Our research group needs a mecanum wheeled mobile robot base for its own experiments in remote and self-guided driving. It must travel forwards, sideways and turn on the spot among benches, and carry changing instruments on a flat top. An operator or a program drives it over the laboratory's wireless network. It has to hold a heading, although mecanum wheels slip.

It runs indoors on dry, hard floors with ramps and loose cables. It passes 800 mm doorways sideways as well as forwards. Students must reach the electronics without tools.

It charges at our dock, an upright board wider than the robot. The board has two flat steel pads, 70 mm across, centred 146 mm apart and 137 mm above the floor. They carry 29 V at up to 2 A from a lead-acid charger, and their polarity may be either way round. The robot must hold itself there and leave under its own drive. Away from the dock, the charger's spring clips must fit the same contacts.

We build one. It is a middle-priced machine: sound bought parts are welcome, luxury is not. Our small sheet-metal and machine workshop makes it. Special tooling must be simple enough to machine in-house, and one technician does all the fitting.

| Need | Target or limit |
|---|---|
| Number | 1 a year |
| Payload on top | 15 kg |
| Speed on the level, loaded | at least 1.3 m/s |
| Ramp, straight ahead, loaded | 1 in 12 |
| Length, width, height over everything | 700, 550, 450 mm |
| Load surface | at most 200 mm high, at least 400 × 280 mm clear |
| Clearance under the body | at least 20 mm |
| Mass without payload | at most 30 kg |
| Mixed level driving per charge | 1 hour |
| Drive cut after the last command | within 1 s |

# The design

## What the floor asks of the wheels

I plan for a 27 kg base with 15 kg on top: 42 kg, or 412 N. On a 1 in 12 ramp the slope takes 34 N. Rolling, assumed at 4 %, takes 16.5 N, so the drive must give 51 N.

A rigid body on an uneven floor can rock onto two diagonal wheels. Each wheel, shaft and bearing must therefore carry 206 N, not 103 N.

## Getting four motors into 550 mm

A 24 V planetary gear motor with encoder is 156 mm long, and its terminals add 5 mm.

| Choice | Taken | Rejected, and why |
|---|---|---|
| Drive | chain to a separate wheel shaft | wheel on the gearbox shaft: simpler, but every knock goes into the gearbox's bearings |
| Motor places | staggered along the body | opposite pairs: the bay grows from 202 to 322 mm and the base from 476 to 596 mm |
| Body | 3 mm aluminium, welded | 3 mm steel: about 12 kg more, so 39 kg |
| Energy | two 12 V, 10 Ah lead-acid batteries | lithium: lighter, but needs its own protection and doesn't suit the given charger |
| Dock hold | magnets round fixed contacts | sprung pins: the motors would have to push all night |

The left motors sit 42.7 mm either side of the middle and the right ones 118.9 mm. Neighbouring motors stay 18 mm apart even at the worst chain setting. The batteries stand at the ends, within 15 mm of the axle lines.

## Torque, chain and shaft

Each motor gives 1.4 N m at 192 rpm and 2.2 A, and 3.2 N m at the controller's 5 A limit. With 3 % lost in the chain, four wheels of 76.2 mm radius push 4 × 1.36 / 0.0762 = 71 N at rated torque, against the 51 N needed.

Equal 28-tooth sprockets keep the motor's speed. Peak chain pull is 3.2 / 0.0284 = 113 N, light duty for a 6.35 mm pitch chain. The long chains have 84 pitches, the short ones 60. Each motor slides 1 mm toward its wheel and 5 mm away. That takes up 10 / 533 = 1.9 % of wear in a long chain and 2.6 % in a short one.

Each side has two walls with a 51 mm channel between them. The channel holds the chain and a bearing on each wall, 40 mm apart between ball rows. The wheel's middle overhangs the outer bearing by 62.5 mm. The shaft there sees 206 N × 62.5 mm plus 41 N of side force × 76.2 mm, or 16.0 N m. In a 12 mm shaft that is 94 MPa, reversed at every turn. Smooth C45 steel endures about 300 MPa; halved for the bearing's grip and set screw, 150 MPa still covers it. The outer bearing takes about 0.6 kN.

## A wheel the workshop can make

Fifteen rollers lie at 45° between two sheet plates. Holding them at both ends lets a plain M3 screw and sleeve serve as the axle. A roller held in its middle would need a split barrel and a thicker pin. The roller's brass tube bridges the thin sleeve: even if it takes all the bending, it sees 206 N × 39.4 mm / 4 / 43 mm³ = 47 MPa. The tabs stay about 2 mm inside the wheel's circle.

At peak torque a roller pushes 41 / cos 45° = 58 N along its axis. If one tab took it all, the bend would see 58 × 10.5 / 11 mm³ = 55 MPa. The wheel's load also bends the tab toward the axle; that is still to be worked out, and may ask for thicker plates. Both plates of a wheel are the same piece turned over. Two wheels need the opposite hand, so that the top rollers point at the robot's middle.

## Body, top and air

The plates slot together and so locate themselves for welding; a single box doesn't justify a fixture. Welding pulls holes out of line, so the bearing holes are drilled through both walls afterwards. Slotted spring sleeves then locate the bearings.

The lid rests on the side, inner and end walls. With 150 N in the middle of the 202 mm bay, carried by a strip only 100 mm wide, it sees 50 MPa and sinks 1.6 mm. Four lugs stop it sliding lengthwise and two side bands stop it sliding across, and it lifts off by hand.

Without the lid, a student at the electronics could put a finger into a running chain. Each chain channel therefore has its own cover, a bent trough 4 mm above the chains. Two screws through the side wall hold it, so it stays when the lid comes off. The heading sensor sits above it, within reach without tools.

Air enters through the floor under the motors and leaves high in the rear wall, with any battery gas. There is no fan.

## Holding on to the dock, and letting go

A copper stud stands through the middle of a ring magnet in a steel cup. At the dock the magnet draws its cup 2 mm outward against the stud's head and so presses the copper on the pad. The cup's rim stops 3 mm short of the steel, which limits the pull. I estimate 20 N per contact, so 40 N, or 56.5 N with rolling, against 71 N of drive. A 3 to 5 N spring returns the cup. The contact faces stand 15 mm ahead of the wheels, so the wheels don't meet the board first.

A bridge rectifier accepts either polarity and keeps the contacts dead while driving. It costs about 1.6 V, so the last part of a charge is slow.

## Wiring and heading

An acrylic deck over the motors carries four controllers, the computer, the converter and the fuses. Each battery has a 20 A fuse near its plus pole, and a cut-off opens at 22 V. Main leads are 2.5 mm², for 9.3 A at rated load; motor leads are 1 mm². No cable crosses a turning joint.

Because the rollers slip, encoders alone can't give heading. A gyro and compass module sits inside the right wall, over 100 mm from any motor can. The antenna stands on the lid, since the metal box would screen it. A loop of its lead lets the lid come off.

## What is made, and how

| Piece | Material | Process |
|---|---|---|
| Floor, walls, lid, bands, lugs, ledges | aluminium 5052-H32, 3 mm | laser; welded |
| Wheel plates, battery cradles, straps, chain covers | aluminium 5052-H32, 2 mm | laser, bent |
| Wheel hub; spacer | aluminium 6061-T6; acetal | turned, drilled |
| Roller | natural rubber on a brass tube | moulded in a small two-part mould |
| Roller sleeve | stainless steel 304 | sawn tube |
| Wheel shaft | steel C45 | turned, flats milled |
| Contact stud; magnet cup | copper; free-cutting steel | turned |
| Contact spring | spring steel | coiled |
| Bush and washer; pads | acetal; foam | turned or laser-cut |
| Deck | acrylic | laser |
| Motor controller | FR4 | etched and fitted |

Motors, bearings, sprockets, chains, batteries, magnets and the other electronics are bought.

## Building and mending it

Weld the box and drill it. Fit the bearings, then hold each wheel sprocket in its channel and push the shaft through. Screw on the motors, add their sprockets, and close and tension the chains. Screw a cover over each channel. Build the wheels on the bench and slide them on. The contacts, deck, sensor and batteries follow, then the fuses, and last the antenna's lead and the lid.

To reset a chain, a key passes through holes in the side wall and the sprocket to the motor screws. The wall's holes are round, 6 mm, so a straight key misses once the motor has slid more than about 1 mm: they must become slots along its whole travel. The axle stays put. To change a chain, its cover comes out first, on the right after the sensor and its grommet.

## Check against the brief

| Target | Verdict |
|---|---|
| One a year | met: no tooling beyond what the workshop can machine |
| 15 kg payload | not shown until the wheel tabs are worked out; lid 50 MPa against a yield of about 190, shaft 94 MPa against 150 and roller tube 47 MPa against about 90 in fatigue |
| 1.3 m/s | met: 1.53 m/s at 24 V, 1.40 at the 22 V cut-off |
| 1 in 12 ramp | met on an even ramp, with all four wheels driving: 71 N for 51 N; rolling loss assumed |
| 700 × 550 × 450 mm | met: 609 × 476 × 401 mm |
| Load surface | met: 175 mm high, 478 × 323 mm clear ahead of the antenna |
| 20 mm clearance | met: 29 mm under the lowest screw head |
| 30 kg | estimated at 27 kg; to be weighed |
| 1 hour | to be tested: at full load 10 Ah / 9.3 A falls short, since lead-acid gives less than its rated charge in an hour, but level driving needs about a quarter of the torque |
| Drive cut in 1 s | to be tested: each controller is to short its motor after 0.5 s of silence, but its circuit and program aren't in the model yet |
| Holds and leaves the dock | to be tested: the magnet pull is an estimate |
| Holds a heading | to be tested: the compass must be calibrated for the steel chains and sprockets near it |
| Middle price | not costed |
| 800 mm doorways | met: 476 mm forwards, 609 mm sideways |
| Loose cables | to be tested, above all sideways, where 19 mm rollers must climb them; larger rollers if they stall |
| Charger's clips | grip to be tested: they close on the stud's head, 17 mm across and 4 mm thick |
| Wireless driving, also sideways and on the spot | computer, adapter and antenna are drawn; the control program is still to be written and tried |

Some weak spots stay open. There is no suspension, so a wheel can lift on a bad floor or a cable and spoil sideways travel. One end's wheels need a pivoting mount, which has yet to be designed. At continuous rated load each motor sheds about 25 W into a box without a fan, so long climbs need a temperature test.

## Stopping 42 kg, and holding it on a ramp

The model has no stop button and no brake, only the main switch at the rear. If that switch or the 22 V cut-off opens on a ramp, the slope's 34 N against 16.5 N of rolling can send the robot back down. On the level, with only its rolling to slow it, it coasts about 3 m from 1.53 m/s. A safe stop is therefore missed. Before release the robot needs a stop button within reach from every side that cuts the drives, and brakes that grip when the drives lose power.

Both have to be worked out together, since a button alone would only let the robot coast. Behind each motor 41 mm are free, but its shaft needs 32 of them to get in past the inner wall. A brake there so needs a wider bay, for which the 550 mm leaves 74. Still to be settled are the brakes' torque, the relay that the button opens, and a place for the button that no instrument hides.

design.py (build123d, millimetres) builds the pieces and their assembly, and ends with product, the parts list, where each made piece names the folder of its shop programs. Its other words: bodies: what moves as one, the first standing still; joins: how the copies of a body hold; joints: a tree, each at 0 in the pose drawn; holds_by: the pair that keeps a setting, or hand, or load; lifts_off: kept on by its weight, or free to be pulled out; loose: taken away before the rest moves; stops: copies that meet at the end of a range; couples: gears, screws, belts and cables; rolls: how it runs on the floor; springs: their two ends; cables: drawn only; order: each copy with the way it comes from, and how far; show: about six seconds of the product at work; comes_out: pulls right out; along: threaded on before the wire is fixed; carries: the load of its use; yearly: how many are made in a year; spec: the ratings, loads, sizes and flows of such a product; drives: what moves each axis; tools: tool points with their payload. Part 1 of 3:

FILE: design.py
"""A mecanum robot base. A welded aluminium box on four chain-driven wheels; the front, with the charging contacts, is at -x, the left side at -y."""
import math

from build123d import *


# ---- box and lid
PLATE = 3
BOX_L, BOX_W, BOX_H = 572, 316, 140
BAY_W = 202  # between the inner walls
SLOT_PLAY = 0.4  # of a tab or a boss in its laser-cut opening
TAB_L = 36
LONG_TABS = (-220, 0, 220)  # tabs of the long walls in the floor
END_TABS = (-50, 50)  # tabs of the end walls in the floor
FINGER_H, FINGER_Z = 50, 30  # the finger of a side wall in an end wall, and its foot above the floor plate
ACCESS_D = 6  # a key reaches the motor screws through them
INLETS, INLET_PITCH, INLET_L, VENT_W = 15, 20, 60, 5  # air comes in through the floor, under the motors
OUTLETS, OUTLET_PITCH, VENT_L, VENT_Z = 19, 10, 24, 155  # it leaves with the batteries' gas at the top of the rear wall
GROMMET_HOLE, GROMMET_BORE, GROMMET_D, GROMMET_LIP, GROMMET_L = 16, 12.7, 18.4, 1.6, 8.7  # a lead's plug passes through it
LID_L, LID_PLAY = 576, 0.5
BAND_L, BAND_H = 570, 10
LUG_L, LUG_H, LUG_Y, LUG_PLAY = 40, 10, 75, 1  # lugs under the lid, inside the end walls
COVER_L, COVER_W, COVER_H, COVER_Z = 564, 50, 17, 112  # a trough in each channel, over the chains and under the heading sensor
COVER_SCREW_X, COVER_SCREW_Z = 100, 10  # the height is above the trough's underside

# ---- wheels
WHEEL_D, WHEEL_W, WHEELBASE, TRACK = 152.4, 46, 441, 424
ROLLERS, ROLLER_D, ROLLER_L, ROLLER_ANGLE = 15, 19, 38.8, 45
TUBE_D, TUBE_WALL, TUBE_L = 8, 1.5, 39.4  # brass tube in a roller; its bore and ends run in lithium grease
SLEEVE_D, SLEEVE_WALL, SLEEVE_L = 4.7, 0.7, 41  # clamped between two tabs
SHIM_BORE, SHIM_D, SHIM_T = 5, 10, 0.5  # DIN 988 steel ring that takes the roller's thrust at each tab
SHEET, BEND_R = 2, 2  # wheel plates, cradles, straps and chain covers
TOOTH_ROOT, TOOTH_TIP, RELIEF, EAR_R = 57, 73.5, 2.4, 4.5
WHEEL_BORE, WHEEL_PCD, WHEEL_SCREWS = 27, 50, 6
SPARE_PCD, SPARE_D = 100, 4
WHEEL_PHASE = 30  # of a wheel's first screw against its shaft's flat
SPACER_D = 65
HUB_D, HUB_L, HUB_FLANGE_D, HUB_FLANGE_T, HUB_PILOT_L = 28, 17, 62, 9, 12
HUB_FLOOR, HUB_VENT, HUB_SCREW_Z, PILOT_PLAY = 2, 8, 8, 0.3
CLEAR = {3: 3.4, 4: 4.5, 5: 5.5, 8: 8.4}  # clearance holes
PITCH = {3: 0.5, 4: 0.7, 5: 0.8, 6: 1, 8: 1.25}

# ---- drive
SHAFT_BORE, SHAFT_PLAY, SHAFT_L, FLAT_DEPTH, FLAT_L = 12, 0.03, 100, 1, 10  # 12 mm shaft for set-screw inserts
SHAFT_HOLE = 16  # in the walls
BEARING_J, BEARING_END, BEARING_W, BEARING_T = 48, 15, 36, 5.5  # two-bolt flange unit KFL001
BEARING_BOSS, BEARING_H, RING_D, RING_H, RING_SCREW_Z = 32, 11, 19, 16.5, 14
DOWEL_D, DOWEL_WALL, DOWEL_L = 7, 0.75, 8  # DIN 7346 spring sleeve round each bearing screw, 7.3 when free: it locates the housing on the wall
CHAIN_PITCH, CHAIN_BUSH, CHAIN_IN, CHAIN_OUT, CHAIN_PIN, CHAIN_W, CHAIN_H, CHAIN_PLATE = 6.35, 3.3, 3.1, 4.8, 2.3, 7.9, 6, 0.75  # ISO 606 04C
LONG_LINKS, SHORT_LINKS = 84, 60  # left and right side
TEETH, TOOTH_T, SPROCKET_D, SPROCKET_HUB, SPROCKET_L, SPROCKET_SCREW_Z = 28, 2.8, 60, 28, 15, 7.5
CHAIN_Y = 124
CHAIN_PHASE = 1 / 4
SLACKEN, TAKE_UP = 1, 5  # a motor's travel in its slots, toward its wheel and away from it: 1.9 % of the long chain
GEARBOX_D, GEARBOX_L, CAN_D, CAN_L, ENCODER_D, ENCODER_L = 56, 50, 52, 92, 40, 14
MOTOR_PCD, MOTOR_BOSS, MOTOR_BOSS_H, MOTOR_TAP, MOTOR_SHAFT_L, MOTOR_FLAT_L = 46, 32, 4, 10, 32, 25
MOTOR_TAG_L, MOTOR_PLUG_X = 5, 10
MOTOR_NM, MOTOR_PEAK_NM, MOTOR_RPM = 1.4, 3.2, 192  # at 2.2 A and at the controller's 5 A

# ---- charging contacts
CONTACT_Y, CONTACT_Z, CONTACT_GAP = 73, 137, 11.2
CUP_D, CUP_H, CUP_WALL = 60, 10, 1.5
CUP_TRAVEL = 2  # its rim stays 3 off the dock's steel: 20 N each, against the wheels' 71 N
MAGNET_D, MAGNET_BORE, MAGNET_T = 55, 24, 8  # ferrite ring, whose fired rim isn't ground and lies clear of the cup's wall
SLUG_D, SLUG_L, GUIDE_D, STUD_D, STUD_L = 17, 4, 10.9, 8, 37
CUP_BORE, CUP_HUB_D, CUP_HUB_L = 11, 13.5, 9  # the hub that guides the cup
STUD_RELIEF, STUD_ROOT, GUIDE_CHAMFER, BUSH_CHAMFER = 2, 6.3, 0.2, 1.5
SPRING_D, SPRING_WIRE, SPRING_FREE, SPRING_COILS = 16, 1, 12.5, 3  # 3 to 5 N, less than the magnet's pull on the dock
BUSH_D, BUSH_NECK, BUSH_NECK_L, INSULATOR_T = 20, 12, 2.8, 3
CLIP_L, CLIP_W, CLIP_T, CLIP_SLEEVE_L, CLIP_TURNS = 82, 12, 0.8, 35, (70, 20)

# ---- antenna
ANTENNA_X, ANTENNA_H, ANTENNA_BASE_D, ANTENNA_BASE_H = 217, 226, 53, 13
STEM_D, STEM_Z, KNUCKLE_D, KNUCKLE_L, KNUCKLE_Z = 14, 30, 12, 19, 68
OUTLET_D, OUTLET_TIP_D, OUTLET_L, OUTLET_Z, OUTLET_RISE = 10, 7, 34, 16, 10
RIBS, RIB_W, RIB_R, RIB_Z = 3, 3, 21, 24
FLUTES, FLUTE_D, FLUTE_R = 4, 4, 8
COAX_Y, COAX_Z, SOCKET_D = -25, 128, 6.35  # where the antenna's lead enters the rear wall, and its RP-SMA plug

# ---- batteries
BATTERY_X, BATTERY_L, BATTERY_W, BATTERY_H = 206, 151, 65, 111  # 12 V 10 Ah block
POLE_X, POLE_Y, POLE_H, POLE_W, POLE_T = 22, 62, 5, 8, 4
BOOT_WALL, BOOT_H, BOOT_GRIP = 1.4, 9.6, 0.4
CRADLE_H, CRADLE_SIDE_L, CRADLE_END_L, CRADLE_PLAY = 20, 130, 44, 1  # a tray with four lips
STRAP_L, STRAP_W, STRAP_SCREW_Y, STRAP_SLOT = 192, 20, 88, 7
LIP_L, LIP_H, LIP_PLAY = 70, 22, 2  # the strap's lips, which keep the battery's top from rocking
LEDGE_L, LEDGE_W, LEDGE_TAB = 22, 30, 20  # the strap's seats on the inner walls
PAD_L, PAD_T, PAD_SQUEEZE = 140, 8, 2.6
SIDE_PAD_L, SIDE_PAD_W, SIDE_PAD_T = 40, 14, 3  # squeezed by a third, they take up the battery's tolerance
CLINCH_HOLE = 5.4

# ---- deck and electrics
DECK_L, DECK_W, DECK_T, DECK_R, DECK_HOLE, DECK_GAP = 336, 196, 5, 8, 3.6, 0.8
POST_X, POST_Y, POST_L = 157, 88, 70
WAY_L, WAY_W, WAY_Y = 36, 14, 84  # open notches, so that the deck lifts past the motors' leads
STANDOFF_L, PCB_T = 8, 1.6
DRIVER_L, DRIVER_W, DRIVER_HOLES = 64, 56, (56, 48)  # motor controller
DRIVER_Y = 38
SUPPLY_AT, OUTPUT_AT, USB_AT, ENCODER_AT = (-17, 23), (6, 23.5), (-13, -22), (16, -23)  # its connectors
TERMINAL_PITCH, TERMINAL_H, TERMINAL_WIRE_Z = 5.08, 10, 3.6
VH_PITCH, VH_PIN, VH_HOLE, VH_BASE, VH_H, VH_PLUG_H = 3.96, 1.14, 1.7, 3.2, 10.9, 16.5  # JST VH motor plug
COMPUTER_AT, COMPUTER_L, COMPUTER_W, COMPUTER_HOLES = (-32, -50), 82, 80, (74, 72)
PORT_PITCH, PORT_Z, PORT_DEPTH, INLET_AT = 19, (4, 12.5), 9, (-32, 22)
SENSOR_Z, SENSOR_L, SENSOR_W, SENSOR_HOLES = 146, 36, 30, (29, 23)  # in the middle of the right wall, far from motors, magnets and main leads
CONVERTER_AT, CONVERTER_L, CONVERTER_W, CONVERTER_H, CONVERTER_HOLES = (-119, 14), 46, 32, 18, 56
PLUS_AT, MINUS_AT, BLOCK_L, BLOCK_W, BLOCK_H, BLOCK_HOLES, BLOCK_PITCH = (-95, 62), (-139, 62), 24, 44, 20, 54, 10
FUSES_AT, FUSES_L, FUSES_W, FUSES_H, FUSES_HOLES, FUSE_PITCH = (119, 62), 46, 30, 14, 56, 14
HOLDER_AT, HOLDER_W = (-157, -40.5), 16  # the front battery's fuse holder, otherwise as the fuse block
GUARD_AT, GUARD_L, GUARD_W, GUARD_H, GUARD_HOLES = (119, 20), 56, 36, 18, 68  # low-voltage cut-off
RECTIFIER_X, RECTIFIER_W, RECTIFIER_H, RECTIFIER_PITCH = -262, 28.5, 11, 16  # KBPC case, cooled by the floor
SWITCH_Y, SWITCH_Z, SWITCH_CUT, SWITCH_DEPTH, SWITCH_TILT = 45, 125, (30.2, 22.2), 17, 8
SWITCH_EASE = 0.2  # on the cut-out's length: the snaps of a 32 x 25 rocker need it in a thick panel
EAR_T, WIRE_HOLE, WIRE_DEPTH = 3, 4.4, 6  # ears and wire entries of the bought blocks
BLADE_W, BLADE_T, BLADE_L, FLAG_L = 6.3, 0.8, 8, 12  # push-on tabs to DIN 46244
USB_H, MINI_PLUG_L, USB_PLUG_L, ADAPTER_L, COAX_PLUG_L, XH_H, XH_PLUG_H = 8, 20, 26, 42, 16, 7, 9
PLUG_GRIP = 0.04  # by which a sprung contact presses on its blade or shell
RING_EYE, RING_REACH, RING_RISE = 14, 23, 2.4  # a ring terminal and its wire entry
WASHER_D, WASHER_T, NUT_FLATS, NUT_H, THIN_NUT_H = 16, 1.6, 13, 6.8, 4  # M8
POST_WASHER_T = 0.8  # M4
HARNESS_Z, HARNESS_OFF, SADDLE_X = (124, 132, 140), 5, (190, 230)  # leads along the inner walls, under the ledges, and their saddles
LANE_Y, LANE_SADDLE_X = (-6, 2, 72), 30  # along the deck: the two main leads, side by side so that their fields cancel, and the charging lead
SADDLE_L, SADDLE_W, SADDLE_BORE = 10, 7, 3.8

# ---- worked out
AXLE_Z = WHEEL_D / 2
DECK_Z = AXLE_Z + GEARBOX_D / 2 + DECK_GAP  # just over the gearboxes, which stop it sagging
FLOOR_TOP = DECK_Z - POST_L
FLOOR_Z = FLOOR_TOP - PLATE
WALL_H = BOX_H - PLATE
RIM_Z = FLOOR_Z + BOX_H
LID_TOP = RIM_Z + PLATE
LID_W = BOX_W + 2 * (LID_PLAY + PLATE)
DECK_TOP = DECK_Z + DECK_T
BOARD_Z = DECK_TOP + STANDOFF_L
BATTERY_Z = FLOOR_TOP + SHEET
STRAP_Z = BATTERY_Z + BATTERY_H + PAD_T - PAD_SQUEEZE  # its underside, and the ledges' tops
CRADLE_LIPS = ((BATTERY_W + SHEET) / 2 + CRADLE_PLAY, (BATTERY_L + SHEET) / 2 + LIP_PLAY)  # the middle planes of its side and end lips
LIP_X = BATTERY_W / 2 + LIP_PLAY + SHEET / 2
COVER_LIP = (COVER_W - SHEET) / 2  # the middle plane of a chain cover's lip
ROLLER_R = (WHEEL_D - ROLLER_D) / 2  # from the axle to a roller's middle
SPACER_L = WHEEL_W - 2 * SHEET
SIN, COS = math.sin(math.radians(ROLLER_ANGLE)), math.cos(math.radians(ROLLER_ANGLE))
EAR_RISE = WHEEL_W / 2 - SHEET - BEND_R * (1 - COS)  # from the end of a tab's bend to the wheel's middle plane
FOLD = (SLEEVE_L / 2 - EAR_RISE * COS) / SIN - BEND_R * SIN  # where that bend starts, beside the roller's middle
EAR_L = EAR_RISE * SIN - (FOLD + BEND_R * SIN) * COS  # from the bend to the screw hole
HUB_Y = (TRACK - WHEEL_W) / 2  # the face that the wheel bears on
SHAFT_Y = HUB_Y + HUB_PILOT_L - HUB_FLOOR - SHAFT_L  # its inner end
SHAFT_D = SHAFT_BORE - SHAFT_PLAY
FLAT_R = SHAFT_BORE / 2 - FLAT_DEPTH
HUB_SCREW = -HUB_FLANGE_T - HUB_L + HUB_SCREW_Z
FLATS = (CHAIN_Y + SPROCKET_SCREW_Z - SHAFT_Y, HUB_Y + HUB_SCREW - SHAFT_Y)
PITCH_R = CHAIN_PITCH / 2 / math.sin(math.pi / TEETH)
LINKS = {-1: LONG_LINKS, 1: SHORT_LINKS}  # by side: -1 left, 1 right
CENTRES = {side: (n - TEETH) / 2 * CHAIN_PITCH for side, n in LINKS.items()}  # with a new chain; its slack is set by sliding the motor
MOTOR_X = {side: WHEELBASE / 2 - c for side, c in CENTRES.items()}
GUIDE_L = CUP_HUB_L + CUP_TRAVEL
SPRING_L = GUIDE_L - CUP_WALL
BUSH_L = CONTACT_GAP - WASHER_T
MOTOR_L = GEARBOX_L + CAN_L + ENCODER_L
CORNERS = {"front left": (-1, -1), "rear left": (1, -1), "front right": (-1, 1), "rear right": (1, 1)}
UP = (Align.CENTER, Align.CENTER, Align.MIN)
DOWN = (Align.CENTER, Align.CENTER, Align.MAX)
PAIR = (-1, 1)


def turned(points):
    """The half section (radius, z) of a round piece."""
    with BuildSketch(Plane.XZ) as half:
        Polygon(*points, align=None)
    return half.sketch


# ======== the box: flat plates that slot together; their edges are broken by hand. A wall lies in its own x, y, with y = 0 on the floor plate.
def make_floor():
    with BuildPart() as floor:
        with BuildSketch():
            Rectangle(BOX_L, BOX_W)
            with Locations(*[(x, s * BOX_W / 2) for x in LONG_TABS for s in PAIR]):
                Rectangle(TAB_L + SLOT_PLAY, 2 * PLATE, mode=Mode.SUBTRACT)
            with Locations(*[(s * BOX_L / 2, y) for y in END_TABS for s in PAIR]):
                Rectangle(2 * PLATE, TAB_L + SLOT_PLAY, mode=Mode.SUBTRACT)
            with Locations(*[(x, s * (BAY_W + PLATE) / 2) for x in LONG_TABS for s in PAIR]):
                Rectangle(TAB_L + SLOT_PLAY, PLATE + SLOT_PLAY, mode=Mode.SUBTRACT)
            with GridLocations(2 * POST_X, 2 * POST_Y, 2, 2):
                Circle(CLEAR[4] / 2, mode=Mode.SUBTRACT)
            with Locations((RECTIFIER_X, 0)):
                Circle(CLEAR[5] / 2, mode=Mode.SUBTRACT)
            with GridLocations(INLET_PITCH, 1, INLETS, 1):
                SlotOverall(INLET_L, VENT_W, rotation=90, mode=Mode.SUBTRACT)
        extrude(amount=PLATE)
    return floor.part


def long_wall(side, inner):
    """A side wall, or the inner wall behind it; both carry a bearing of each wheel shaft, whose holes are drilled in line through the welded box."""
    axle, travel = AXLE_Z - FLOOR_TOP, SLACKEN + TAKE_UP
    with BuildPart() as wall:
        with BuildSketch():
            with Locations((0, WALL_H / 2)):
                Rectangle(BOX_L - 2 * PLATE, WALL_H)
            if not inner:
                with Locations((0, FINGER_Z + FINGER_H / 2)):
                    Rectangle(BOX_L, FINGER_H)
            with Locations(*[(x, 0) for x in LONG_TABS]):
                Rectangle(TAB_L, 2 * PLATE)
            with Locations(*[(s * WHEELBASE / 2, axle) for s in PAIR]):
                Circle(SHAFT_HOLE / 2, mode=Mode.SUBTRACT)
                with GridLocations(BEARING_J, 1, 2, 1):
                    Circle(DOWEL_D / 2, mode=Mode.SUBTRACT)
            if inner:
                with Locations(*[(s * (MOTOR_X[side] + SLACKEN - travel / 2), axle) for s in PAIR]):
                    SlotCenterToCenter(travel, MOTOR_BOSS + SLOT_PLAY, mode=Mode.SUBTRACT)
                    with PolarLocations(MOTOR_PCD / 2, 4, rotate=False):
                        SlotCenterToCenter(travel, CLEAR[5], mode=Mode.SUBTRACT)
                with Locations(*[(s * BATTERY_X, STRAP_Z - PLATE / 2 - FLOOR_TOP) for s in PAIR]):
                    Rectangle(LEDGE_TAB + SLOT_PLAY, PLATE + SLOT_PLAY, mode=Mode.SUBTRACT)
            else:
                with Locations(*[(s * MOTOR_X[side], axle) for s in PAIR]):
                    with PolarLocations(MOTOR_PCD / 2, 4):
                        Circle(ACCESS_D / 2, mode=Mode.SUBTRACT)
                with Locations(*[(s * COVER_SCREW_X, COVER_Z + COVER_SCREW_Z - FLOOR_TOP) for s in PAIR]):
                    Circle(CLEAR[4] / 2, mode=Mode.SUBTRACT)
            if side > 0:
                with Locations((0, SENSOR_Z - FLOOR_TOP)):
                    if inner:
                        Circle(GROMMET_HOLE / 2, mode=Mode.SUBTRACT)
                    else:
                        with GridLocations(*SENSOR_HOLES, 2, 2):
                            Circle(CLEAR[3] / 2, mode=Mode.SUBTRACT)
        extrude(amount=PLATE)
    return wall.part


def make_left_wall():
    return long_wall(-1, False)


def make_right_wall():
    return long_wall(1, False)


def make_left_inner_wall():
    return long_wall(-1, True)


def make_right_inner_wall():
    return long_wall(1, True)


def end_wall():
    finger = FINGER_Z + FINGER_H / 2
    with BuildSketch() as outline:
        with Locations((0, WALL_H / 2)):
            Rectangle(BOX_W, WALL_H)
        with Locations(*[(y, 0) for y in END_TABS]):
            Rectangle(TAB_L, 2 * PLATE)
        with Locations(*[(s * BOX_W / 2, finger) for s in PAIR]):
            Rectangle(2 * PLATE, FINGER_H + SLOT_PLAY, mode=Mode.SUBTRACT)
    return outline.sketch


def make_front_wall():
    outline = end_wall()
    with BuildPart() as wall:
        with BuildSketch():
            add(outline)
            with Locations((CONTACT_Y, CONTACT_Z - FLOOR_TOP)):
                Circle((BUSH_NECK + SLOT_PLAY) / 2, mode=Mode.SUBTRACT)
            with Locations((-CONTACT_Y, CONTACT_Z - FLOOR_TOP)):
                Circle(CLEAR[STUD_D] / 2, mode=Mode.SUBTRACT)
        extrude(amount=PLATE)
    return wall.part


def make_rear_wall():
    outline = end_wall()
    with BuildPart() as wall:
        with BuildSketch():
            add(outline)
            with Locations((SWITCH_Y, SWITCH_Z - FLOOR_TOP)):
                Rectangle(SWITCH_CUT[0] + SWITCH_EASE, SWITCH_CUT[1], mode=Mode.SUBTRACT)
            with Locations((COAX_Y, COAX_Z - FLOOR_TOP)):
                Circle(GROMMET_HOLE / 2, mode=Mode.SUBTRACT)
            with Locations((0, VENT_Z - FLOOR_TOP)):
                with GridLocations(OUTLET_PITCH, 1, OUTLETS, 1):
                    SlotOverall(VENT_L, VENT_W, rotation=90, mode=Mode.SUBTRACT)
        extrude(amount=PLATE)
    return wall.part


def make_strap_ledge():
    """It stands out from the inner wall along +x; its tab lies in the wall."""
    with BuildPart() as ledge:
        with BuildSketch() as outline:
            Rectangle(LEDGE_L, LEDGE_W, align=(Align.MIN, Align.CENTER))
            fillet(outline.vertices().group_by(Axis.X)[-1], PLATE)
            Rectangle(2 * PLATE, LEDGE_TAB)
            with Locations((BAY_W / 2 - STRAP_SCREW_Y, 0)):
                Circle(CLINCH_HOLE / 2, mode=Mode.SUBTRACT)
        extrude(amount=PLATE)
    return ledge.part


def strip(length, width):
    with BuildPart() as plate:
        with BuildSketch():
            Rectangle(length, width)
        extrude(amount=PLATE)
    return plate.part


def make_lid():
    with BuildPart() as lid:
        with BuildSketch():
            RectangleRounded(LID_L, LID_W, 1)
        extrude(amount=PLATE)
    return lid.part


def make_lid_band():
    return strip(BAND_L, BAND_H)


def make_lid_lug():
    with BuildPart() as lug:
        with BuildSketch() as outline:
            Rectangle(LUG_L, LUG_H)
            chamfer(outline.vertices().group_by(Axis.Y)[0], PLATE)
        extrude(amount=PLATE)
    return lug.part


# ======== the wheels. A plate's outer face is z = 0; its tabs rise toward side * y, and its first roller lies on +x.
def toothed_disc(side):
    """What stays flat of a wheel plate."""
    with BuildSketch() as disc:
        with BuildLine():
            for k in range(ROLLERS):
                def at(u, v, n=k):
                    return Vector(u, side * v).rotate(Axis.Z, side * n * 360 / ROLLERS)
                Polyline(at(TOOTH_TIP, FOLD), at(TOOTH_ROOT, FOLD), at(TOOTH_ROOT, FOLD - RELIEF / 2))
                ThreePointArc(at(TOOTH_ROOT, FOLD - RELIEF / 2), at(TOOTH_ROOT - RELIEF / 2, FOLD - RELIEF), at(TOOTH_ROOT - RELIEF, FOLD - RELIEF / 2))
                Line(at(TOOTH_ROOT - RELIEF, FOLD - RELIEF / 2), at(TOOTH_TIP, FOLD, k + 1))
        make_face()
        Circle(WHEEL_BORE / 2, mode=Mode.SUBTRACT)
        with PolarLocations(WHEEL_PCD / 2, WHEEL_SCREWS):
            Circle(CLEAR[4] / 2, mode=Mode.SUBTRACT)
        with PolarLocations(SPARE_PCD / 2, WHEEL_SCREWS, 180 / WHEEL_SCREWS):
            Circle(SPARE_D / 2, mode=Mode.SUBTRACT)
    return disc.sketch


def ear(side):
    """A tab beyond its bend, which ends on y = 0: a triangle rounded about the screw hole."""
    hole = Vector(ROLLER_R, side * EAR_L)
    feet = Vector(TOOTH_TIP, 0), Vector(TOOTH_ROOT, 0)
    touch = [hole + ((foot - hole).normalized() * EAR_R).rotate(Axis.Z, way * math.degrees(math.acos(EAR_R / (foot - hole).length))) for foot, way in zip(feet, (side, -side))]
    with BuildSketch() as outline:
        with BuildLine():
            Polyline(touch[0], *feet, touch[1])
            ThreePointArc(touch[1], hole + Vector(0, side * EAR_R), touch[0])
        make_face()
        with Locations(hole):
            Circle(CLEAR[3] / 2, mode=Mode.SUBTRACT)
    return outline.sketch


def wheel_plate(side):
    disc, outline = toothed_disc(side), ear(side)
    fold = Axis((0, side * FOLD, SHEET + BEND_R), (side, 0, 0))
    with BuildPart() as tab:
        with BuildSketch(Plane.XZ.offset(-side * FOLD)):
            with Locations(((TOOTH_ROOT + TOOTH_TIP) / 2, SHEET / 2)):
                Rectangle(TOOTH_TIP - TOOTH_ROOT, SHEET)
        revolve(axis=fold, revolution_arc=ROLLER_ANGLE)
        slope = Plane((0, side * (FOLD + (SHEET + BEND_R) * SIN), (SHEET + BEND_R) * (1 - COS)), (1, 0, 0), (0, -side * SIN, COS))
        with BuildSketch(slope):
            add(outline)
        extrude(amount=SHEET, dir=slope.z_dir)
    with BuildPart() as plate:
        extrude(disc, amount=SHEET, dir=(0, 0, 1))
        with PolarLocations(0, ROLLERS):
            add(tab.part)
    return plate.part


def make_left_hand_plate():
    return wheel_plate(-1)


def make_right_hand_plate():
    return wheel_plate(1)


def make_wheel_spacer():
    with BuildPart() as spacer:
        Cylinder(SPACER_D / 2, SPACER_L, align=UP)
        Hole(WHEEL_BORE / 2)
        chamfer(spacer.edges().filter_by(GeomType.CIRCLE), 0.5)
        with PolarLocations(WHEEL_PCD / 2, WHEEL_SCREWS):
            Hole(CLEAR[4] / 2)
    return spacer.part


def make_wheel_hub():
    """The wheel bears on z = 0; the set screw lies on +x, between two wheel screws."""
    back, c = -HUB_FLANGE_T - HUB_L, 0.5
    pilot, flange, boss, bore = (WHEEL_BORE - PILOT_PLAY) / 2, HUB_FLANGE_D / 2, HUB_D / 2, SHAFT_BORE / 2
    section = turned([(bore + c, back), (boss - c, back), (boss, back + c), (boss, -HUB_FLANGE_T), (flange - c, -HUB_FLANGE_T), (flange, c - HUB_FLANGE_T), (flange, -c), (flange - c, 0), (pilot, 0),
                      (pilot, HUB_PILOT_L - c), (pilot - c, HUB_PILOT_L), (HUB_VENT / 2, HUB_PILOT_L), (HUB_VENT / 2, HUB_PILOT_L - HUB_FLOOR), (bore, HUB_PILOT_L - HUB_FLOOR), (bore, back + c)])
    with BuildPart() as hub:
        revolve(section, Axis.Z)
        with PolarLocations(WHEEL_PCD / 2, WHEEL_SCREWS, 180 / WHEEL_SCREWS):
            Hole(4 / 2)
        with Locations(Location((0, 0, HUB_SCREW), (0, 90, 0))):
            Cylinder(6 / 2, HUB_D, align=UP, mode=Mode.SUBTRACT)
    return hub.part


def roller_end_radius():
    """The barrel is so curved that the rollers' outline, seen along the axle, is the wheel's circle."""
    low, high = 0, math.pi / 4
    for _ in range(30):
        turn = (low + high) / 2
        depth = WHEEL_D / 2 - ROLLER_R / math.cos(turn)
        low, high = (turn, high) if ROLLER_R * math.tan(turn) / SIN + depth * math.sin(turn) * SIN < ROLLER_L / 2 else (low, turn)
    return round(depth * math.sqrt(1 - (math.sin(turn) * SIN) ** 2), 1)


def make_roller():
    end = roller_end_radius()
    with BuildPart() as roller:
        with BuildSketch(Plane.XZ):
            with BuildLine():
                Polyline((end, -ROLLER_L / 2), (TUBE_D / 2, -ROLLER_L / 2), (TUBE_D / 2, ROLLER_L / 2), (end, ROLLER_L / 2))
                ThreePointArc((end, ROLLER_L / 2), (ROLLER_D / 2, 0), (end, -ROLLER_L / 2))
            make_face()
        revolve(axis=Axis.Z)
    return roller.part


def tube(outside, bore, length, align=Align.CENTER):
    with BuildPart() as piece:
        Cylinder(outside / 2, length, align=(Align.CENTER, Align.CENTER, align))
        Hole(bore / 2)
    return piece.part


def make_roller_tube():
    return tube(TUBE_D, TUBE_D - 2 * TUBE_WALL, TUBE_L)


def make_roller_sleeve():
    return tube(SLEEVE_D, SLEEVE_D - 2 * SLEEVE_WALL, SLEEVE_L)


def make_roller_shim():
    return tube(SHIM_D, SHIM_BORE + 2 * SHAFT_PLAY, SHIM_T, Align.MIN)


# ======== charging contacts. z points away from the wall, and z = 0 is the back of the cup.
def make_contact_stud():
    """The copper slug with its guide, and its M8 shank that passes the wall; the thread's relief is a round groove."""
    top, c, tip = GUIDE_L + SLUG_L, 0.5, (STUD_D - STUD_ROOT) / 2
    with BuildPart() as stud:
        with BuildSketch(Plane.XZ):
            Polygon((0, -STUD_L), (STUD_ROOT / 2, -STUD_L), (STUD_D / 2, tip - STUD_L), (STUD_D / 2, 0), (GUIDE_D / 2 - GUIDE_CHAMFER, 0), (GUIDE_D / 2, GUIDE_CHAMFER), (GUIDE_D / 2, GUIDE_L),
                    (SLUG_D / 2, GUIDE_L), (SLUG_D / 2, top - c), (SLUG_D / 2 - c, top), (0, top), align=None)
            with Locations((STUD_ROOT / 2, -STUD_RELIEF / 2)):
                SlotOverall(STUD_D, STUD_RELIEF, align=(Align.MIN, Align.CENTER), mode=Mode.SUBTRACT)
        revolve(axis=Axis.Z)
    return stud.part


def make_magnet_cup():
    with BuildPart() as cup:
        Cylinder(CUP_D / 2, CUP_H, align=UP)
        fillet(cup.edges().group_by(Axis.Z)[0], CUP_WALL)
        with Locations((0, 0, CUP_WALL)):
            Cylinder(CUP_D / 2 - CUP_WALL, CUP_H, align=UP, mode=Mode.SUBTRACT)
        Cylinder(CUP_HUB_D / 2, CUP_HUB_L, align=UP)
        Hole(CUP_BORE / 2)
    return cup.part


def make_ring_magnet():
    with BuildPart() as magnet:
        add(tube(MAGNET_D, MAGNET_BORE, MAGNET_T, Align.MIN))
        chamfer(magnet.edges().filter_by(GeomType.CIRCLE), 0.5)
    return magnet.part


def make_contact_spring():
    return tube(SPRING_D, SPRING_D - 2 * SPRING_WIRE, SPRING_L, Align.MIN)


def make_insulating_bush():
    with BuildPart() as bush:
        Cylinder(BUSH_D / 2, BUSH_L, align=UP)
        chamfer(bush.edges().group_by(Axis.Z)[-1], BUSH_CHAMFER)
        Cylinder(BUSH_NECK / 2, BUSH_NECK_L, align=DOWN)
        chamfer(bush.edges().group_by(Axis.Z)[0], 0.3)
        Hole(CLEAR[STUD_D] / 2)
    return bush.part


def make_insulating_washer():
    return tube(BUSH_D, CLEAR[STUD_D], INSULATOR_T, Align.MIN)


def clip_back(z):
    """Half the opening of a charger clip's backs, along its handles."""
    return 5.5 + (z - 30) * 0.08


def make_charger_clip():
    """Two channel jaws on a pivot, shut on the slug; they open along x. One solid"""
    bite = SLUG_D / 2
    backs = [(bite + 2, 0), (bite + 2.5, 8), (bite, 14), (clip_back(30), 30), (clip_back(CLIP_L), CLIP_L)]
    with BuildPart() as clip:
        with BuildSketch(Plane.XZ):
            Polygon((bite - 3, 0), *backs, (clip_back(CLIP_L) - 5, CLIP_L), (2, 40), (0, 34), (0, 26), (bite - 3, 14), (bite - 1, 8), (bite - 3, SLUG_L), align=None)
            mirror(about=Plane.YZ)
        extrude(amount=CLIP_W / 2, both=True)
        with BuildSketch(Plane.XZ):
            inside = [(x - CLIP_T, z) for x, z in backs[1:]]
            Polygon((0, 3), (bite + 1, 3), *inside, (0, CLIP_L), align=None)
            mirror(about=Plane.YZ)
        extrude(amount=CLIP_W / 2 - CLIP_T, both=True, mode=Mode.SUBTRACT)
        Cylinder(bite, SLUG_L, align=UP, mode=Mode.SUBTRACT)  # the teeth cradle the slug
        with Locations(Location((0, 0, 30), (90, 0, 0))):
            Cylinder(1.5, CLIP_W + 1)
            Cylinder(3.5, CLIP_W - 4)  # the spring's coils
    return clip.part


def make_clip_sleeves():
    handle = make_charger_clip()
    start = CLIP_L - CLIP_SLEEVE_L
    with BuildPart() as sleeves:
        for s in PAIR:
            with BuildSketch(Plane.XY.offset(start)):
                with Locations((s * (clip_back(start) - 2), 0)):
                    RectangleRounded(7.5, CLIP_W + 3, 2.5)
            with BuildSketch(Plane.XY.offset(CLIP_L + 1)):
                with Locations((s * (clip_back(CLIP_L + 1) - 2.5), 0)):
                    RectangleRounded(8.5, CLIP_W + 3, 2.5)
            loft()
        add(handle, mode=Mode.SUBTRACT)
    return sleeves.part


# ======== antenna: z = 0 is the lid
OUTLET = Location((0, 0, OUTLET_Z), (0, 90 - OUTLET_RISE, 0))


def make_antenna_base():
    r = ANTENNA_BASE_D / 2
    with BuildPart() as base:
        with BuildSketch(Plane.XZ):
            with BuildLine():
                Polyline((0, STEM_Z), (0, 0), (r, 0), (r, ANTENNA_BASE_H - 2))
                RadiusArc((r, ANTENNA_BASE_H - 2), (r - 2, ANTENNA_BASE_H), -2)
                Polyline((r - 2, ANTENNA_BASE_H), (19, ANTENNA_BASE_H), (17, ANTENNA_BASE_H + 3), (14, ANTENNA_BASE_H + 4))
                RadiusArc((14, ANTENNA_BASE_H + 4), (STEM_D / 2 + 0.5, STEM_Z), 20)
                Line((STEM_D / 2 + 0.5, STEM_Z), (0, STEM_Z))
            make_face()
        revolve(axis=Axis.Z)
        for k in range(RIBS):
            with BuildSketch(Plane.XZ.rotated((0, 0, 180 + k * 360 / RIBS))):
                Polygon((0, ANTENNA_BASE_H), (RIB_R, ANTENNA_BASE_H), (RIB_R - 2, ANTENNA_BASE_H + 4), (0, RIB_Z + 5), align=None)
            extrude(amount=RIB_W / 2, both=True)
        with Locations(OUTLET):
            Cone(OUTLET_D / 2, OUTLET_TIP_D / 2, OUTLET_L, align=UP)
    return base.part


def make_antenna_whip():
    """Stem, folding knuckle, and the rod with its fluted swelling over the loading coil."""
    with BuildPart() as whip:
        with BuildSketch(Plane.XZ):
            with BuildLine():
                Polyline((0, ANTENNA_H), (0, STEM_Z), (STEM_D / 2, STEM_Z), (STEM_D / 2, KNUCKLE_Z - 6), (5, KNUCKLE_Z - 3), (5, KNUCKLE_Z + 4))
                ThreePointArc((5, KNUCKLE_Z + 4), (7.3, 112), (3.5, 162))
                Polyline((3.5, 162), (3.2, ANTENNA_H - 18), (3.8, ANTENNA_H - 17), (3.8, ANTENNA_H - 3.8))
                RadiusArc((3.8, ANTENNA_H - 3.8), (0, ANTENNA_H), -3.8)
            make_face()
        revolve(axis=Axis.Z)
        with BuildSketch(Plane.XY.offset(KNUCKLE_Z)):
            with PolarLocations(FLUTE_R, FLUTES, 180 / FLUTES):
                Circle(FLUTE_D / 2)
        extrude(amount=ANTENNA_H - KNUCKLE_Z, mode=Mode.SUBTRACT)
        with Locations(Location((0, 0, KNUCKLE_Z), (90, -50, 0))):
            Cylinder(KNUCKLE_D / 2, KNUCKLE_L)
    return whip.part


# ======== screws and nuts
def shank(d, length):
    return [(0, -length), (0.4 * d, -length), (d / 2, 0.12 * d - length), (d / 2, 0)]


def make_pan_screw(d, length):
    """ISO 7045; the long ones to DIN 7985, with the same head"""
    head, high = {3: (5.6, 2.4), 4: (8, 3.1)}[d]
    with BuildPart() as screw:
        with BuildSketch(Plane.XZ):
            with BuildLine():
                Polyline((0.28 * head, high), (0, high), *shank(d, length), (head / 2, 0), (head / 2, 0.42 * high))
                RadiusArc((head / 2, 0.42 * high), (0.28 * head, high), -0.4 * head)
            make_face()
        revolve(axis=Axis.Z)
        with BuildSketch(Plane.XY.offset(high)):
            Rectangle(0.5 * head, 0.13 * head)
            Rectangle(0.13 * head, 0.5 * head)
        extrude(amount=-0.6 * high, mode=Mode.SUBTRACT)
    return screw.part


def socket_screw(section, key, top, depth):
    with BuildPart() as screw:
        revolve(section, Axis.Z)
        with BuildSketch(Plane.XY.offset(top)):
            RegularPolygon(key / 2, 6, major_radius=False)
        extrude(amount=-depth, mode=Mode.SUBTRACT)
    return screw.part


def make_button_screw(d, length):
    """ISO 7380"""
    head, high, key = {4: (7.6, 2.2, 2.5), 5: (9.5, 2.75, 3)}[d]
    with BuildSketch(Plane.XZ) as half:
        with BuildLine():
            Polyline((0.6 * key, high), (0, high), *shank(d, length), (head / 2, 0), (head / 2, 0.15 * high))
            RadiusArc((head / 2, 0.15 * high), (0.6 * key, high), -0.55 * head)
        make_face()
    return socket_screw(half.sketch, key, high, 0.6 * high)


def make_set_screw(d, length):
    """ISO 4026"""
    return socket_screw(turned([*shank(d, length), (0, 0)]), d / 2, 0, 0.39 * length)


def make_nut(d, flats, high, collar=0):
    """ISO 4032 and ISO 4035; with a collar, ISO 10511"""
    c = 0.06 * flats
    section = turned([(d / 2, 0), (flats / 2, 0), (0.58 * flats, c), (0.58 * flats, high - c), (flats / 2, high), *([(0.47 * flats, high), (0.4 * flats, high + collar)] if collar else []), (d / 2, high + collar)])
    with BuildPart() as nut:
        revolve(section, Axis.Z)
        with BuildSketch():
            RegularPolygon(flats / 2, 6, major_radius=False)
        extrude(amount=high + collar, mode=Mode.INTERSECT)
    return nut.part


def make_flange_nut():
    """DIN 6923 M5, without its serrations"""
    hexagon = make_nut(5, 8, 5)
    with BuildPart() as nut:
        add(hexagon)
        revolve(turned([(5 / 2, 0), (11.8 / 2, 0), (11.8 / 2, 1), (3.9, 1.8), (5 / 2, 1.8)]), Axis.Z)
    return nut.part


def make_bearing_dowel():
    """Rolled spring steel, which grips its hole; it starts on z = 0."""
    with BuildPart() as dowel:
        add(tube(DOWEL_D + PLUG_GRIP, DOWEL_D - 2 * DOWEL_WALL, DOWEL_L, Align.MIN))
        chamfer(dowel.edges().filter_by(GeomType.CIRCLE).group_by(SortBy.RADIUS)[-1], 0.4)
        Box(DOWEL_D, 0.6, DOWEL_L, align=(Align.MIN, Align.CENTER, Align.MIN), mode=Mode.SUBTRACT)
    return dowel.part


def make_clinch_nut():
    with BuildPart() as nut:
        Cylinder(7.9 / 2, 2, align=UP)
        Cylinder(CLINCH_HOLE / 2, 0.9, align=DOWN)
        Hole(4 / 2)
    return nut.part


def make_standoff(d, flats, length, depth):
    with BuildPart() as standoff:
        with BuildSketch():
            RegularPolygon(flats / 2, 6, major_radius=False)
        extrude(amount=length)
        with Locations((0, 0, 0), (0, 0, length - depth)):
            Cylinder(d / 2, depth, align=UP, mode=Mode.SUBTRACT)
    return standoff.part


# ======== the drive. Round parts turn about z, with their flat or set screw on +x.
def make_wheel_shaft():
    with BuildPart() as shaft:
        Cylinder(SHAFT_D / 2, SHAFT_L, align=UP)
        chamfer(shaft.edges().filter_by(GeomType.CIRCLE), 0.8)
        with Locations(*[(FLAT_R + FLAT_DEPTH, 0, z) for z in FLATS]):
            Box(2 * FLAT_DEPTH, SHAFT_BORE, FLAT_L, mode=Mode.SUBTRACT)
    return shaft.part


def make_bearing_housing():
    slant = math.acos((BEARING_W - BEARING_END) / BEARING_J)
    big, small = (Vector(d / 2, 0).rotate(Axis.Z, math.degrees(slant)) for d in (BEARING_W, BEARING_END))
    with BuildPart() as housing:
        with BuildSketch():
            Polygon((big.X, -big.Y), (BEARING_J / 2 + small.X, -small.Y), (BEARING_J / 2 + small.X, small.Y), (big.X, big.Y), align=None)
            with Locations((BEARING_J / 2, 0)):
                Circle(BEARING_END / 2)
            mirror(about=Plane.YZ)
            Circle(BEARING_W / 2)
        extrude(amount=BEARING_T)
        Cylinder(BEARING_BOSS / 2, BEARING_H, align=UP)
        chamfer(housing.edges().group_by(Axis.Z)[-1], 1)
        Hole(RING_D / 2 + 0.05)
        with Locations((0, 0, BEARING_H / 2)):
            Cylinder(RING_D / 2 + 2.05, 4.1, mode=Mode.SUBTRACT)  # the outer race
        with GridLocations(BEARING_J, 1, 2, 1):
            Hole(DOWEL_D / 2)
    return housing.part


def make_bearing_ring():
    with BuildPart() as ring:
        with Locations((0, 0, 1)):
            Cylinder(RING_D / 2, RING_H - 1, align=UP)
        with Locations((0, 0, BEARING_H / 2)):
            Cylinder(RING_D / 2 + 2, 4)  # the row of balls
        Hole(SHAFT_BORE / 2)
        with Locations(Location((0, 0, RING_SCREW_Z), (0, 90, 0))):
            Cylinder(4 / 2, RING_D, align=UP, mode=Mode.SUBTRACT)
    return ring.part


def make_sprocket():
    """The teeth are centred on z = 0, the hub points to +z."""
    seat = CHAIN_BUSH / 2 + 0.1
    with BuildPart() as sprocket:
        with BuildSketch(Plane.XY.offset(-TOOTH_T / 2)):
            with BuildLine():
                for k in range(TEETH):
                    def at(u, v, n=k):
                        return Vector(u, v).rotate(Axis.Z, n * 360 / TEETH)
                    tip, flank = SPROCKET_D / 2 - 0.1, PITCH_R - 0.4 * seat
                    Line(at(tip, -2.9), at(flank, -0.92 * seat))
                    ThreePointArc(at(flank, -0.92 * seat), at(PITCH_R - seat, 0), at(flank, 0.92 * seat))
                    Polyline(at(flank, 0.92 * seat), at(tip, 2.9), at(tip, -2.9, k + 1))
            make_face()
        extrude(amount=TOOTH_T, dir=(0, 0, 1))
        Cylinder(SPROCKET_HUB / 2, SPROCKET_L - TOOTH_T / 2, align=UP)
        Hole(SHAFT_BORE / 2)
        with PolarLocations(MOTOR_PCD / 2, 4, 180 / TEETH):
            Hole(CLEAR[5] / 2)  # under four teeth: a key reaches the motor's screws through them
        with Locations(Location((0, 0, SPROCKET_SCREW_Z), (0, 90, 0))):
            Cylinder(6 / 2, SPROCKET_HUB, align=UP, mode=Mode.SUBTRACT)
    return sprocket.part


def make_chain(links):
    """A closed loop round the wheel's sprocket at the origin and the motor's on +x."""
    run, pins = (links - TEETH) // 2, []
    for k in range(links):
        back, s = divmod((k - CHAIN_PHASE) % links, links / 2)
        pin = Vector((min(s, run) - run / 2) * CHAIN_PITCH, 0) + Vector(0, PITCH_R).rotate(Axis.Z, -max(s - run, 0) * 360 / TEETH)
        pins.append(pin * (-1 if back else 1) + Vector(run / 2 * CHAIN_PITCH, 0))
    places = [Location((p + q) / 2, (0, 0, math.degrees(math.atan2(q.Y - p.Y, q.X - p.X)))) for p, q in zip(pins, pins[1:] + pins[:1])]
    with BuildPart() as chain:
        for z, thick, some in ((CHAIN_IN / 2, (CHAIN_OUT - CHAIN_IN) / 2, places[::2]), (CHAIN_OUT / 2 + 0.05, CHAIN_PLATE, places[1::2])):
            with BuildSketch(Plane.XY.offset(z), Plane.XY.offset(-z - thick)):
                with Locations(*some):
                    SlotCenterToCenter(CHAIN_PITCH, CHAIN_H)
            extrude(amount=thick)
        with Locations(*pins):
            Cylinder(CHAIN_BUSH / 2, CHAIN_IN)
            Cylinder(CHAIN_PIN / 2, CHAIN_W)
    return chain.part


def make_gearbox():
    """Its face is z = 0, the motor lies below."""
    with BuildPart() as box:
        Cylinder(GEARBOX_D / 2, GEARBOX_L, align=DOWN)
        chamfer(box.edges().filter_by(GeomType.CIRCLE), 0.4)
        with BuildSketch(Plane.XY.offset(-MOTOR_TAP - 1), Plane.XY.offset(2 - GEARBOX_L)):
            Circle(GEARBOX_D / 2)
            Circle(GEARBOX_D / 2 - 0.4, mode=Mode.SUBTRACT)
        extrude(amount=0.5, mode=Mode.SUBTRACT)  # seams of the front cover, ring gear and motor flange
        Cylinder(MOTOR_BOSS / 2, MOTOR_BOSS_H, align=UP)
        chamfer(box.edges().group_by(Axis.Z)[-1], 0.5)
        with PolarLocations(MOTOR_PCD / 2, 4):
            Cylinder(5 / 2, MOTOR_TAP, align=DOWN, mode=Mode.SUBTRACT)
        Cylinder(SHAFT_BORE / 2 + 0.05, 2 * MOTOR_TAP, mode=Mode.SUBTRACT)
    return box.part


def make_motor_can():
    with BuildPart() as can:
        with Locations((0, 0, -GEARBOX_L)):
            Cylinder(CAN_D / 2, CAN_L, align=DOWN)
        fillet(can.edges().group_by(Axis.Z)[0], 1.5)
    return can.part


def make_motor_encoder():
    """The cap over the Hall encoder, with the motor's two terminals and the encoder's lead outlet."""
    with BuildPart() as cap:
        with Locations((0, 0, -MOTOR_L)):
            Cylinder(ENCODER_D / 2, ENCODER_L, align=UP)
        fillet(cap.edges().group_by(Axis.Z)[0], 2)
        with Locations(*[(s * VH_PITCH / 2, 0, -MOTOR_L) for s in PAIR]):
            Cylinder(1.6, MOTOR_TAG_L, align=DOWN)
        with Locations((MOTOR_PLUG_X, 0, -MOTOR_L)):
            Cylinder(3, MOTOR_TAG_L, align=DOWN)
    return cap.part


def make_motor_shaft():
    with BuildPart() as shaft:
        with Locations((0, 0, -MOTOR_TAP)):
            Cylinder(SHAFT_D / 2, MOTOR_SHAFT_L + MOTOR_TAP, align=UP)
        chamfer(shaft.edges().group_by(Axis.Z)[-1], 0.5)
        with Locations((FLAT_R + FLAT_DEPTH, 0, MOTOR_SHAFT_L)):
            Box(2 * FLAT_DEPTH, SHAFT_BORE, MOTOR_FLAT_L, align=DOWN, mode=Mode.SUBTRACT)
    return shaft.part


# ======== batteries
def make_battery():
    """Its blades point to -y; plus is on -x."""
    with BuildPart() as battery:
        Box(BATTERY_W, BATTERY_L, BATTERY_H, align=UP)
        fillet(battery.edges().group_by(Axis.Z)[0], BEND_R)
        with BuildSketch(Plane.XY.offset(BATTERY_H - 12)):
            Rectangle(BATTERY_W, BATTERY_L)
            Rectangle(BATTERY_W - 1, BATTERY_L - 1, mode=Mode.SUBTRACT)
        extrude(amount=0.8, mode=Mode.SUBTRACT)  # the cover's seam
        with Locations(*[(s * POLE_X, POLE_Y + POLE_T / 2, BATTERY_H) for s in PAIR]):
            Box(POLE_W, POLE_T, POLE_H + 1, align=UP)
        with Locations(*[(s * POLE_X, POLE_Y - BLADE_L / 2, BATTERY_H + POLE_H) for s in PAIR]):
            Box(BLADE_W, BLADE_L, BLADE_T)
    return battery.part


def bent_strip(line, width):
    """Sheet bent along a middle line in x, z that is symmetric about x = 0; it is as wide in y."""
    with BuildPart() as piece:
        with BuildSketch(Plane.XZ):
            with BuildLine():
                FilletPolyline(*[(-x, z) for x, z in line[::-1]], *line, radius=BEND_R + SHEET / 2)
                offset(amount=SHEET / 2, side=Side.BOTH, kind=Kind.ARC)
            make_face()
            (x0, z0), (x1, z1) = line[-2:]
            way = Vector(x1 - x0, z1 - z0).normalized() * SHEET / 2
            with Locations(*[(s * (x1 + way.X), z1 + way.Y) for s in PAIR]):
                Rectangle(SHEET, SHEET, mode=Mode.SUBTRACT)
        extrude(amount=width / 2, both=True)
    return piece.part


def make_battery_cradle():
    sides, ends = (bent_strip([(x, SHEET / 2), (x, CRADLE_H)], length) for x, length in zip(CRADLE_LIPS, (CRADLE_SIDE_L, CRADLE_END_L)))
    with BuildPart() as cradle:
        Box(*[2 * (x - SHEET / 2 - BEND_R) for x in CRADLE_LIPS], SHEET, align=UP)
        add(sides)
        add(ends, rotation=(0, 0, 90))
    return cradle.part


def make_chain_cover():
    """A trough along y that keeps fingers off the chains; its lip on +x is screwed to the side wall, and z = 0 is its underside."""
    trough = bent_strip([(COVER_LIP, SHEET / 2), (COVER_LIP, COVER_H)], COVER_L)
    with BuildPart() as cover:
        add(trough)
        with Locations(*[Location((COVER_LIP, s * COVER_SCREW_X, COVER_SCREW_Z), (0, 90, 0)) for s in PAIR]):
            Cylinder(CLINCH_HOLE / 2, 2 * SHEET, mode=Mode.SUBTRACT)
    return cover.part


def strap_bar():
    with BuildSketch() as bar:
        RectangleRounded(STRAP_W, STRAP_L, PLATE)
        with GridLocations(1, 2 * STRAP_SCREW_Y, 1, 2):
            SlotOverall(STRAP_SLOT, CLEAR[4], mode=Mode.SUBTRACT)
    return bar.sketch


def make_battery_strap():
    """A bar from ledge to ledge, with a lip down each side of the battery; z = 0 is its underside."""
    bar, lips = strap_bar(), bent_strip([(LIP_X, SHEET / 2), (LIP_X, -LIP_H)], LIP_L)
    with BuildPart() as strap:
        extrude(bar, amount=SHEET, dir=(0, 0, 1))
        add(lips)
    return strap.part


def foam_pad(length, width, thick):
    with BuildPart() as pad:
        with BuildSketch():
            RectangleRounded(length, width, 2)
        extrude(amount=thick)
    return pad.part


def make_strap_pad():
    return foam_pad(STRAP_W - 2, PAD_L, PAD_T)


def make_side_pad():
    return foam_pad(SIDE_PAD_L, SIDE_PAD_W, SIDE_PAD_T)


def make_flag_receptacle():
    """The blade enters along +z; the wire leaves along +x."""
    with BuildPart() as flag:
        Box(BLADE_W + 3, 4, BLADE_L + 1, align=UP)
        with Locations(Location((BLADE_W / 2 + 0.5, 0, BLADE_L / 2 + 0.5), (0, 90, 0))):
            Cylinder(3, FLAG_L - BLADE_W / 2 - 0.5, align=UP)
        Box(BLADE_W, BLADE_T - PLUG_GRIP, BLADE_L, align=UP, mode=Mode.SUBTRACT)  # its rolled edges spring onto the blade
    return flag.part


def make_pole_boot():
    """A soft cap over a pole and its receptacle, whose wire leaves to either side. It stands on the battery, at the root of the blade."""
    room, over = BLADE_L + 1.3, BOOT_H - BOOT_WALL
    with BuildPart() as boot:
        with Locations((0, (POLE_T - room) / 2)):
            Box(BLADE_W + 3.3 + 2 * BOOT_WALL, POLE_T + room + 2 * BOOT_WALL, BOOT_H, align=UP)
        fillet(boot.edges().filter_by(Axis.Z), BOOT_WALL)
        with Locations((0, POLE_T / 2)):
            Box(POLE_W - BOOT_GRIP, POLE_T, POLE_H + 1, align=UP, mode=Mode.SUBTRACT)  # its cheeks pinch the pole
        with Locations((0, -room / 2)):
            Box(BLADE_W + 3.3, room, over, align=UP, mode=Mode.SUBTRACT)
            Box(2 * FLAG_L, 6.6, over, align=UP, mode=Mode.SUBTRACT)
    return boot.part


def make_ring_terminal():
    barrel = 10.5
    with BuildPart() as terminal:
        with BuildSketch():
            Circle(RING_EYE / 2)
            Rectangle(RING_REACH - barrel + 2, 3.4, align=(Align.MIN, Align.CENTER))
            Circle(CLEAR[STUD_D] / 2, mode=Mode.SUBTRACT)
        extrude(amount=BLADE_T)
        with BuildSketch(Plane.YZ.offset(RING_REACH - barrel)):
            with Locations((0, RING_RISE)):
                Circle(RING_RISE)
        extrude(amount=barrel)
    return terminal.part


RECTIFIER_TABS = [(i * RECTIFIER_PITCH / 2, j * RECTIFIER_PITCH / 2, RECTIFIER_H) for i, j in ((-1, 1), (1, -1), (1, 1), (-1, -1))]  # the two inputs, plus, minus


def make_rectifier():
    """Four diodes potted in a metal case that is insulated from them."""
    with BuildPart() as rectifier:
        Box(RECTIFIER_W, RECTIFIER_W, RECTIFIER_H, align=UP)
        fillet(rectifier.edges().filter_by(Axis.Z), 2)
        Hole(5.3 / 2)
        with Locations(*RECTIFIER_TABS):
            Box(BLADE_T, BLADE_W, BLADE_L, align=UP)
    return rectifier.part


def make_grommet():
    """A snap bushing. The plate's face is z = 0, the plate lies below."""
    r = GROMMET_HOLE / 2
    with BuildPart() as grommet:
        Cylinder(GROMMET_D / 2, GROMMET_LIP, align=UP)
        Cylinder(r - 0.1, GROMMET_L, align=DOWN)
        with BuildSketch(Plane.XZ):  # snap fingers
            Polygon((r - 0.5, -PLATE), (r + 0.4, -PLATE - 0.1), (r - 0.5, 1 - GROMMET_L), align=None)
            mirror(about=Plane.YZ)
        extrude(amount=2, both=True)
        Hole(GROMMET_BORE / 2)
        fillet(grommet.edges().group_by(Axis.Z)[-1], 0.8)
    return grommet.part


def make_cable_saddle():
    """It sticks on z = 0; a lead along x snaps into it."""
    with BuildPart() as saddle:
        with BuildSketch(Plane.YZ):
            with Locations((0, HARNESS_OFF / 2)):
                Rectangle(SADDLE_W, HARNESS_OFF)
            with Locations((0, HARNESS_OFF)):
                Circle(SADDLE_W / 2 - 0.5)
                Circle(SADDLE_BORE / 2, mode=Mode.SUBTRACT)
                Rectangle(2, SADDLE_W, align=(Align.CENTER, Align.MIN), mode=Mode.SUBTRACT)
        extrude(amount=SADDLE_L / 2, both=True)
    return saddle.part


# ======== the deck and what stands on it
def grid(at, pitch):
    return [(at[0] + i * pitch[0] / 2, at[1] + j * pitch[1] / 2) for i in PAIR for j in PAIR]

DRIVERS_AT = [(end * MOTOR_X[side] + side * OUTPUT_AT[0], -side * DRIVER_Y) for end, side in CORNERS.values()]  # each with its output over its motor
STANDOFFS_AT = [p for at in DRIVERS_AT for p in grid(at, DRIVER_HOLES)] + grid(COMPUTER_AT, COMPUTER_HOLES)
EARS = [(CONVERTER_AT, CONVERTER_HOLES, 0), (FUSES_AT, FUSES_HOLES, 0), (GUARD_AT, GUARD_HOLES, 0), (HOLDER_AT, 0, FUSES_HOLES), (PLUS_AT, 0, BLOCK_HOLES), (MINUS_AT, 0, BLOCK_HOLES)]
EARS_AT = [(x + s * dx / 2, y + s * dy / 2) for (x, y), dx, dy in EARS for s in PAIR]
POSTS_AT = grid((0, 0), (2 * POST_X, 2 * POST_Y))
BLOCK_PORTS = [(i * BLOCK_PITCH / 2, j * BLOCK_PITCH / 2) for j in (3, 1, -1, -3) for i in PAIR]
CONVERTER_PORTS = [(i * 15, j * 6) for i in PAIR for j in PAIR]  # in: minus, plus; out: minus, plus
FUSE_PORTS = [(17, 0), (-17, FUSE_PITCH / 2), (-17, -FUSE_PITCH / 2)]  # battery, load, charger
HOLDER_PORTS = [(-17, 0), (17, 0)]  # battery, link
GUARD_PORTS = [(20, 8), (-20, -8), (-20, 8)]  # in, out, minus


def make_deck():
    with BuildPart() as deck:
        with BuildSketch():
            RectangleRounded(DECK_L, DECK_W, DECK_R)
            with Locations(*STANDOFFS_AT, *EARS_AT):
                Circle(DECK_HOLE / 2, mode=Mode.SUBTRACT)
            with Locations(*POSTS_AT):
                Circle(CLEAR[5] / 2, mode=Mode.SUBTRACT)  # wide, for the acrylic's growth
            with Locations(*[(end * MOTOR_X[side], -side * DECK_W / 2) for end, side in CORNERS.values()]):
                RectangleRounded(WAY_L, DECK_W - 2 * WAY_Y + WAY_W, WAY_W / 2, mode=Mode.SUBTRACT)
        extrude(amount=DECK_T)
    return deck.part


def bare_board(length, width, holes):
    with BuildPart() as board:
        with BuildSketch():
            RectangleRounded(length, width, 2)
            with GridLocations(*holes, 2, 2):
                Circle(1.6, mode=Mode.SUBTRACT)
        extrude(amount=PCB_T)
    return board.part


def make_motor_controller():
    bare = bare_board(DRIVER_L, DRIVER_W, DRIVER_HOLES)
    with BuildPart() as board:
        add(bare)
        with Locations(OUTPUT_AT):
            with GridLocations(VH_PITCH, 1, 2, 1):
                Hole(VH_HOLE / 2)
    return board.part


def make_screw_terminal():
    """Two poles; the wires enter from +y."""
    with BuildPart() as block:
        with BuildSketch(Plane.YZ):
            Polygon((-3.6, 0), (4, 0), (4, 6.4), (2.6, TERMINAL_H), (-3.2, TERMINAL_H), (-3.6, 6.4), align=None)
        extrude(amount=TERMINAL_PITCH, both=True)
        with GridLocations(TERMINAL_PITCH, 1, 2, 1):
            with Locations((0, 4, TERMINAL_WIRE_Z)):
                Box(3.4, 8, 3.4, mode=Mode.SUBTRACT)
            with Locations((0, 0, TERMINAL_H)):
                Cylinder(1.9, 4, mode=Mode.SUBTRACT)
    return block.part


def make_motor_socket():
    """JST VH, two ways: square pins, and a wall on +y that keys and locks the plug."""
    with BuildPart() as socket:
        with Locations((0, -1.4)):
            Box(7.9, 6.8, VH_BASE, align=UP)
        with Locations((0, 2.85)):
            Box(5.5, 1.7, VH_H - 1.5, align=UP)
        with GridLocations(VH_PITCH, 1, 2, 1):
            Box(VH_PIN, VH_PIN, VH_H, align=UP)
    return socket.part


def make_motor_plug():
    with BuildPart() as plug:
        with Locations((0, -1.45, VH_BASE)):
            Box(7.9, 6.7, VH_PLUG_H - VH_BASE, align=UP)
        with BuildSketch(Plane.YZ):
            Polygon((1.9, VH_H), (3.8, VH_H), (3.8, 6), (4.8, 6), (4.8, VH_PLUG_H), (3.8, VH_PLUG_H), (3.8, VH_H + 1.5), (1.9, VH_H + 1.5), align=None)  # latch
        extrude(amount=2.5, both=True)
        with GridLocations(VH_PITCH, 1, 2, 1):
            Box(VH_PIN - PLUG_GRIP, VH_PIN, VH_H + 0.5, align=UP, mode=Mode.SUBTRACT)
    return plug.part


def mini_b(high=3):
    """The keyed outline of a USB mini-B plug."""
    with BuildSketch() as outline:
        Polygon((-3.4, high / 2), (-3.4, 0), (-2.7, -high / 2), (2.7, -high / 2), (3.4, 0), (3.4, high / 2), align=None)
    return outline.sketch


def make_usb_socket():
    key = mini_b(3 - PLUG_GRIP)
    with BuildPart() as socket:
        Box(7.8, 4, USB_H, align=UP)
        with BuildSketch(Plane.XY.offset(USB_H)):
            add(key)
        extrude(amount=-6, mode=Mode.SUBTRACT)
    return socket.part


def plug_grip(width, height, length):
    with BuildPart() as grip:
        Box(width, height, length - 6, align=UP)
        fillet(grip.edges().filter_by(Axis.Z), 2)
        with Locations((0, 0, length - 6)):
            Cone(3, 2.2, 6, align=UP)
    return grip.part


def make_mini_plug():
    key, grip = mini_b(), plug_grip(10.5, 7.5, MINI_PLUG_L)
    with BuildPart() as plug:
        add(grip)
        extrude(key, amount=6, dir=(0, 0, -1))
    return plug.part


def make_usb_plug():
    grip = plug_grip(16, 8, USB_PLUG_L)
    with BuildPart() as plug:
        add(grip)
        Box(12, 4.5, PORT_DEPTH, align=DOWN)  # USB-A shell
    return plug.part
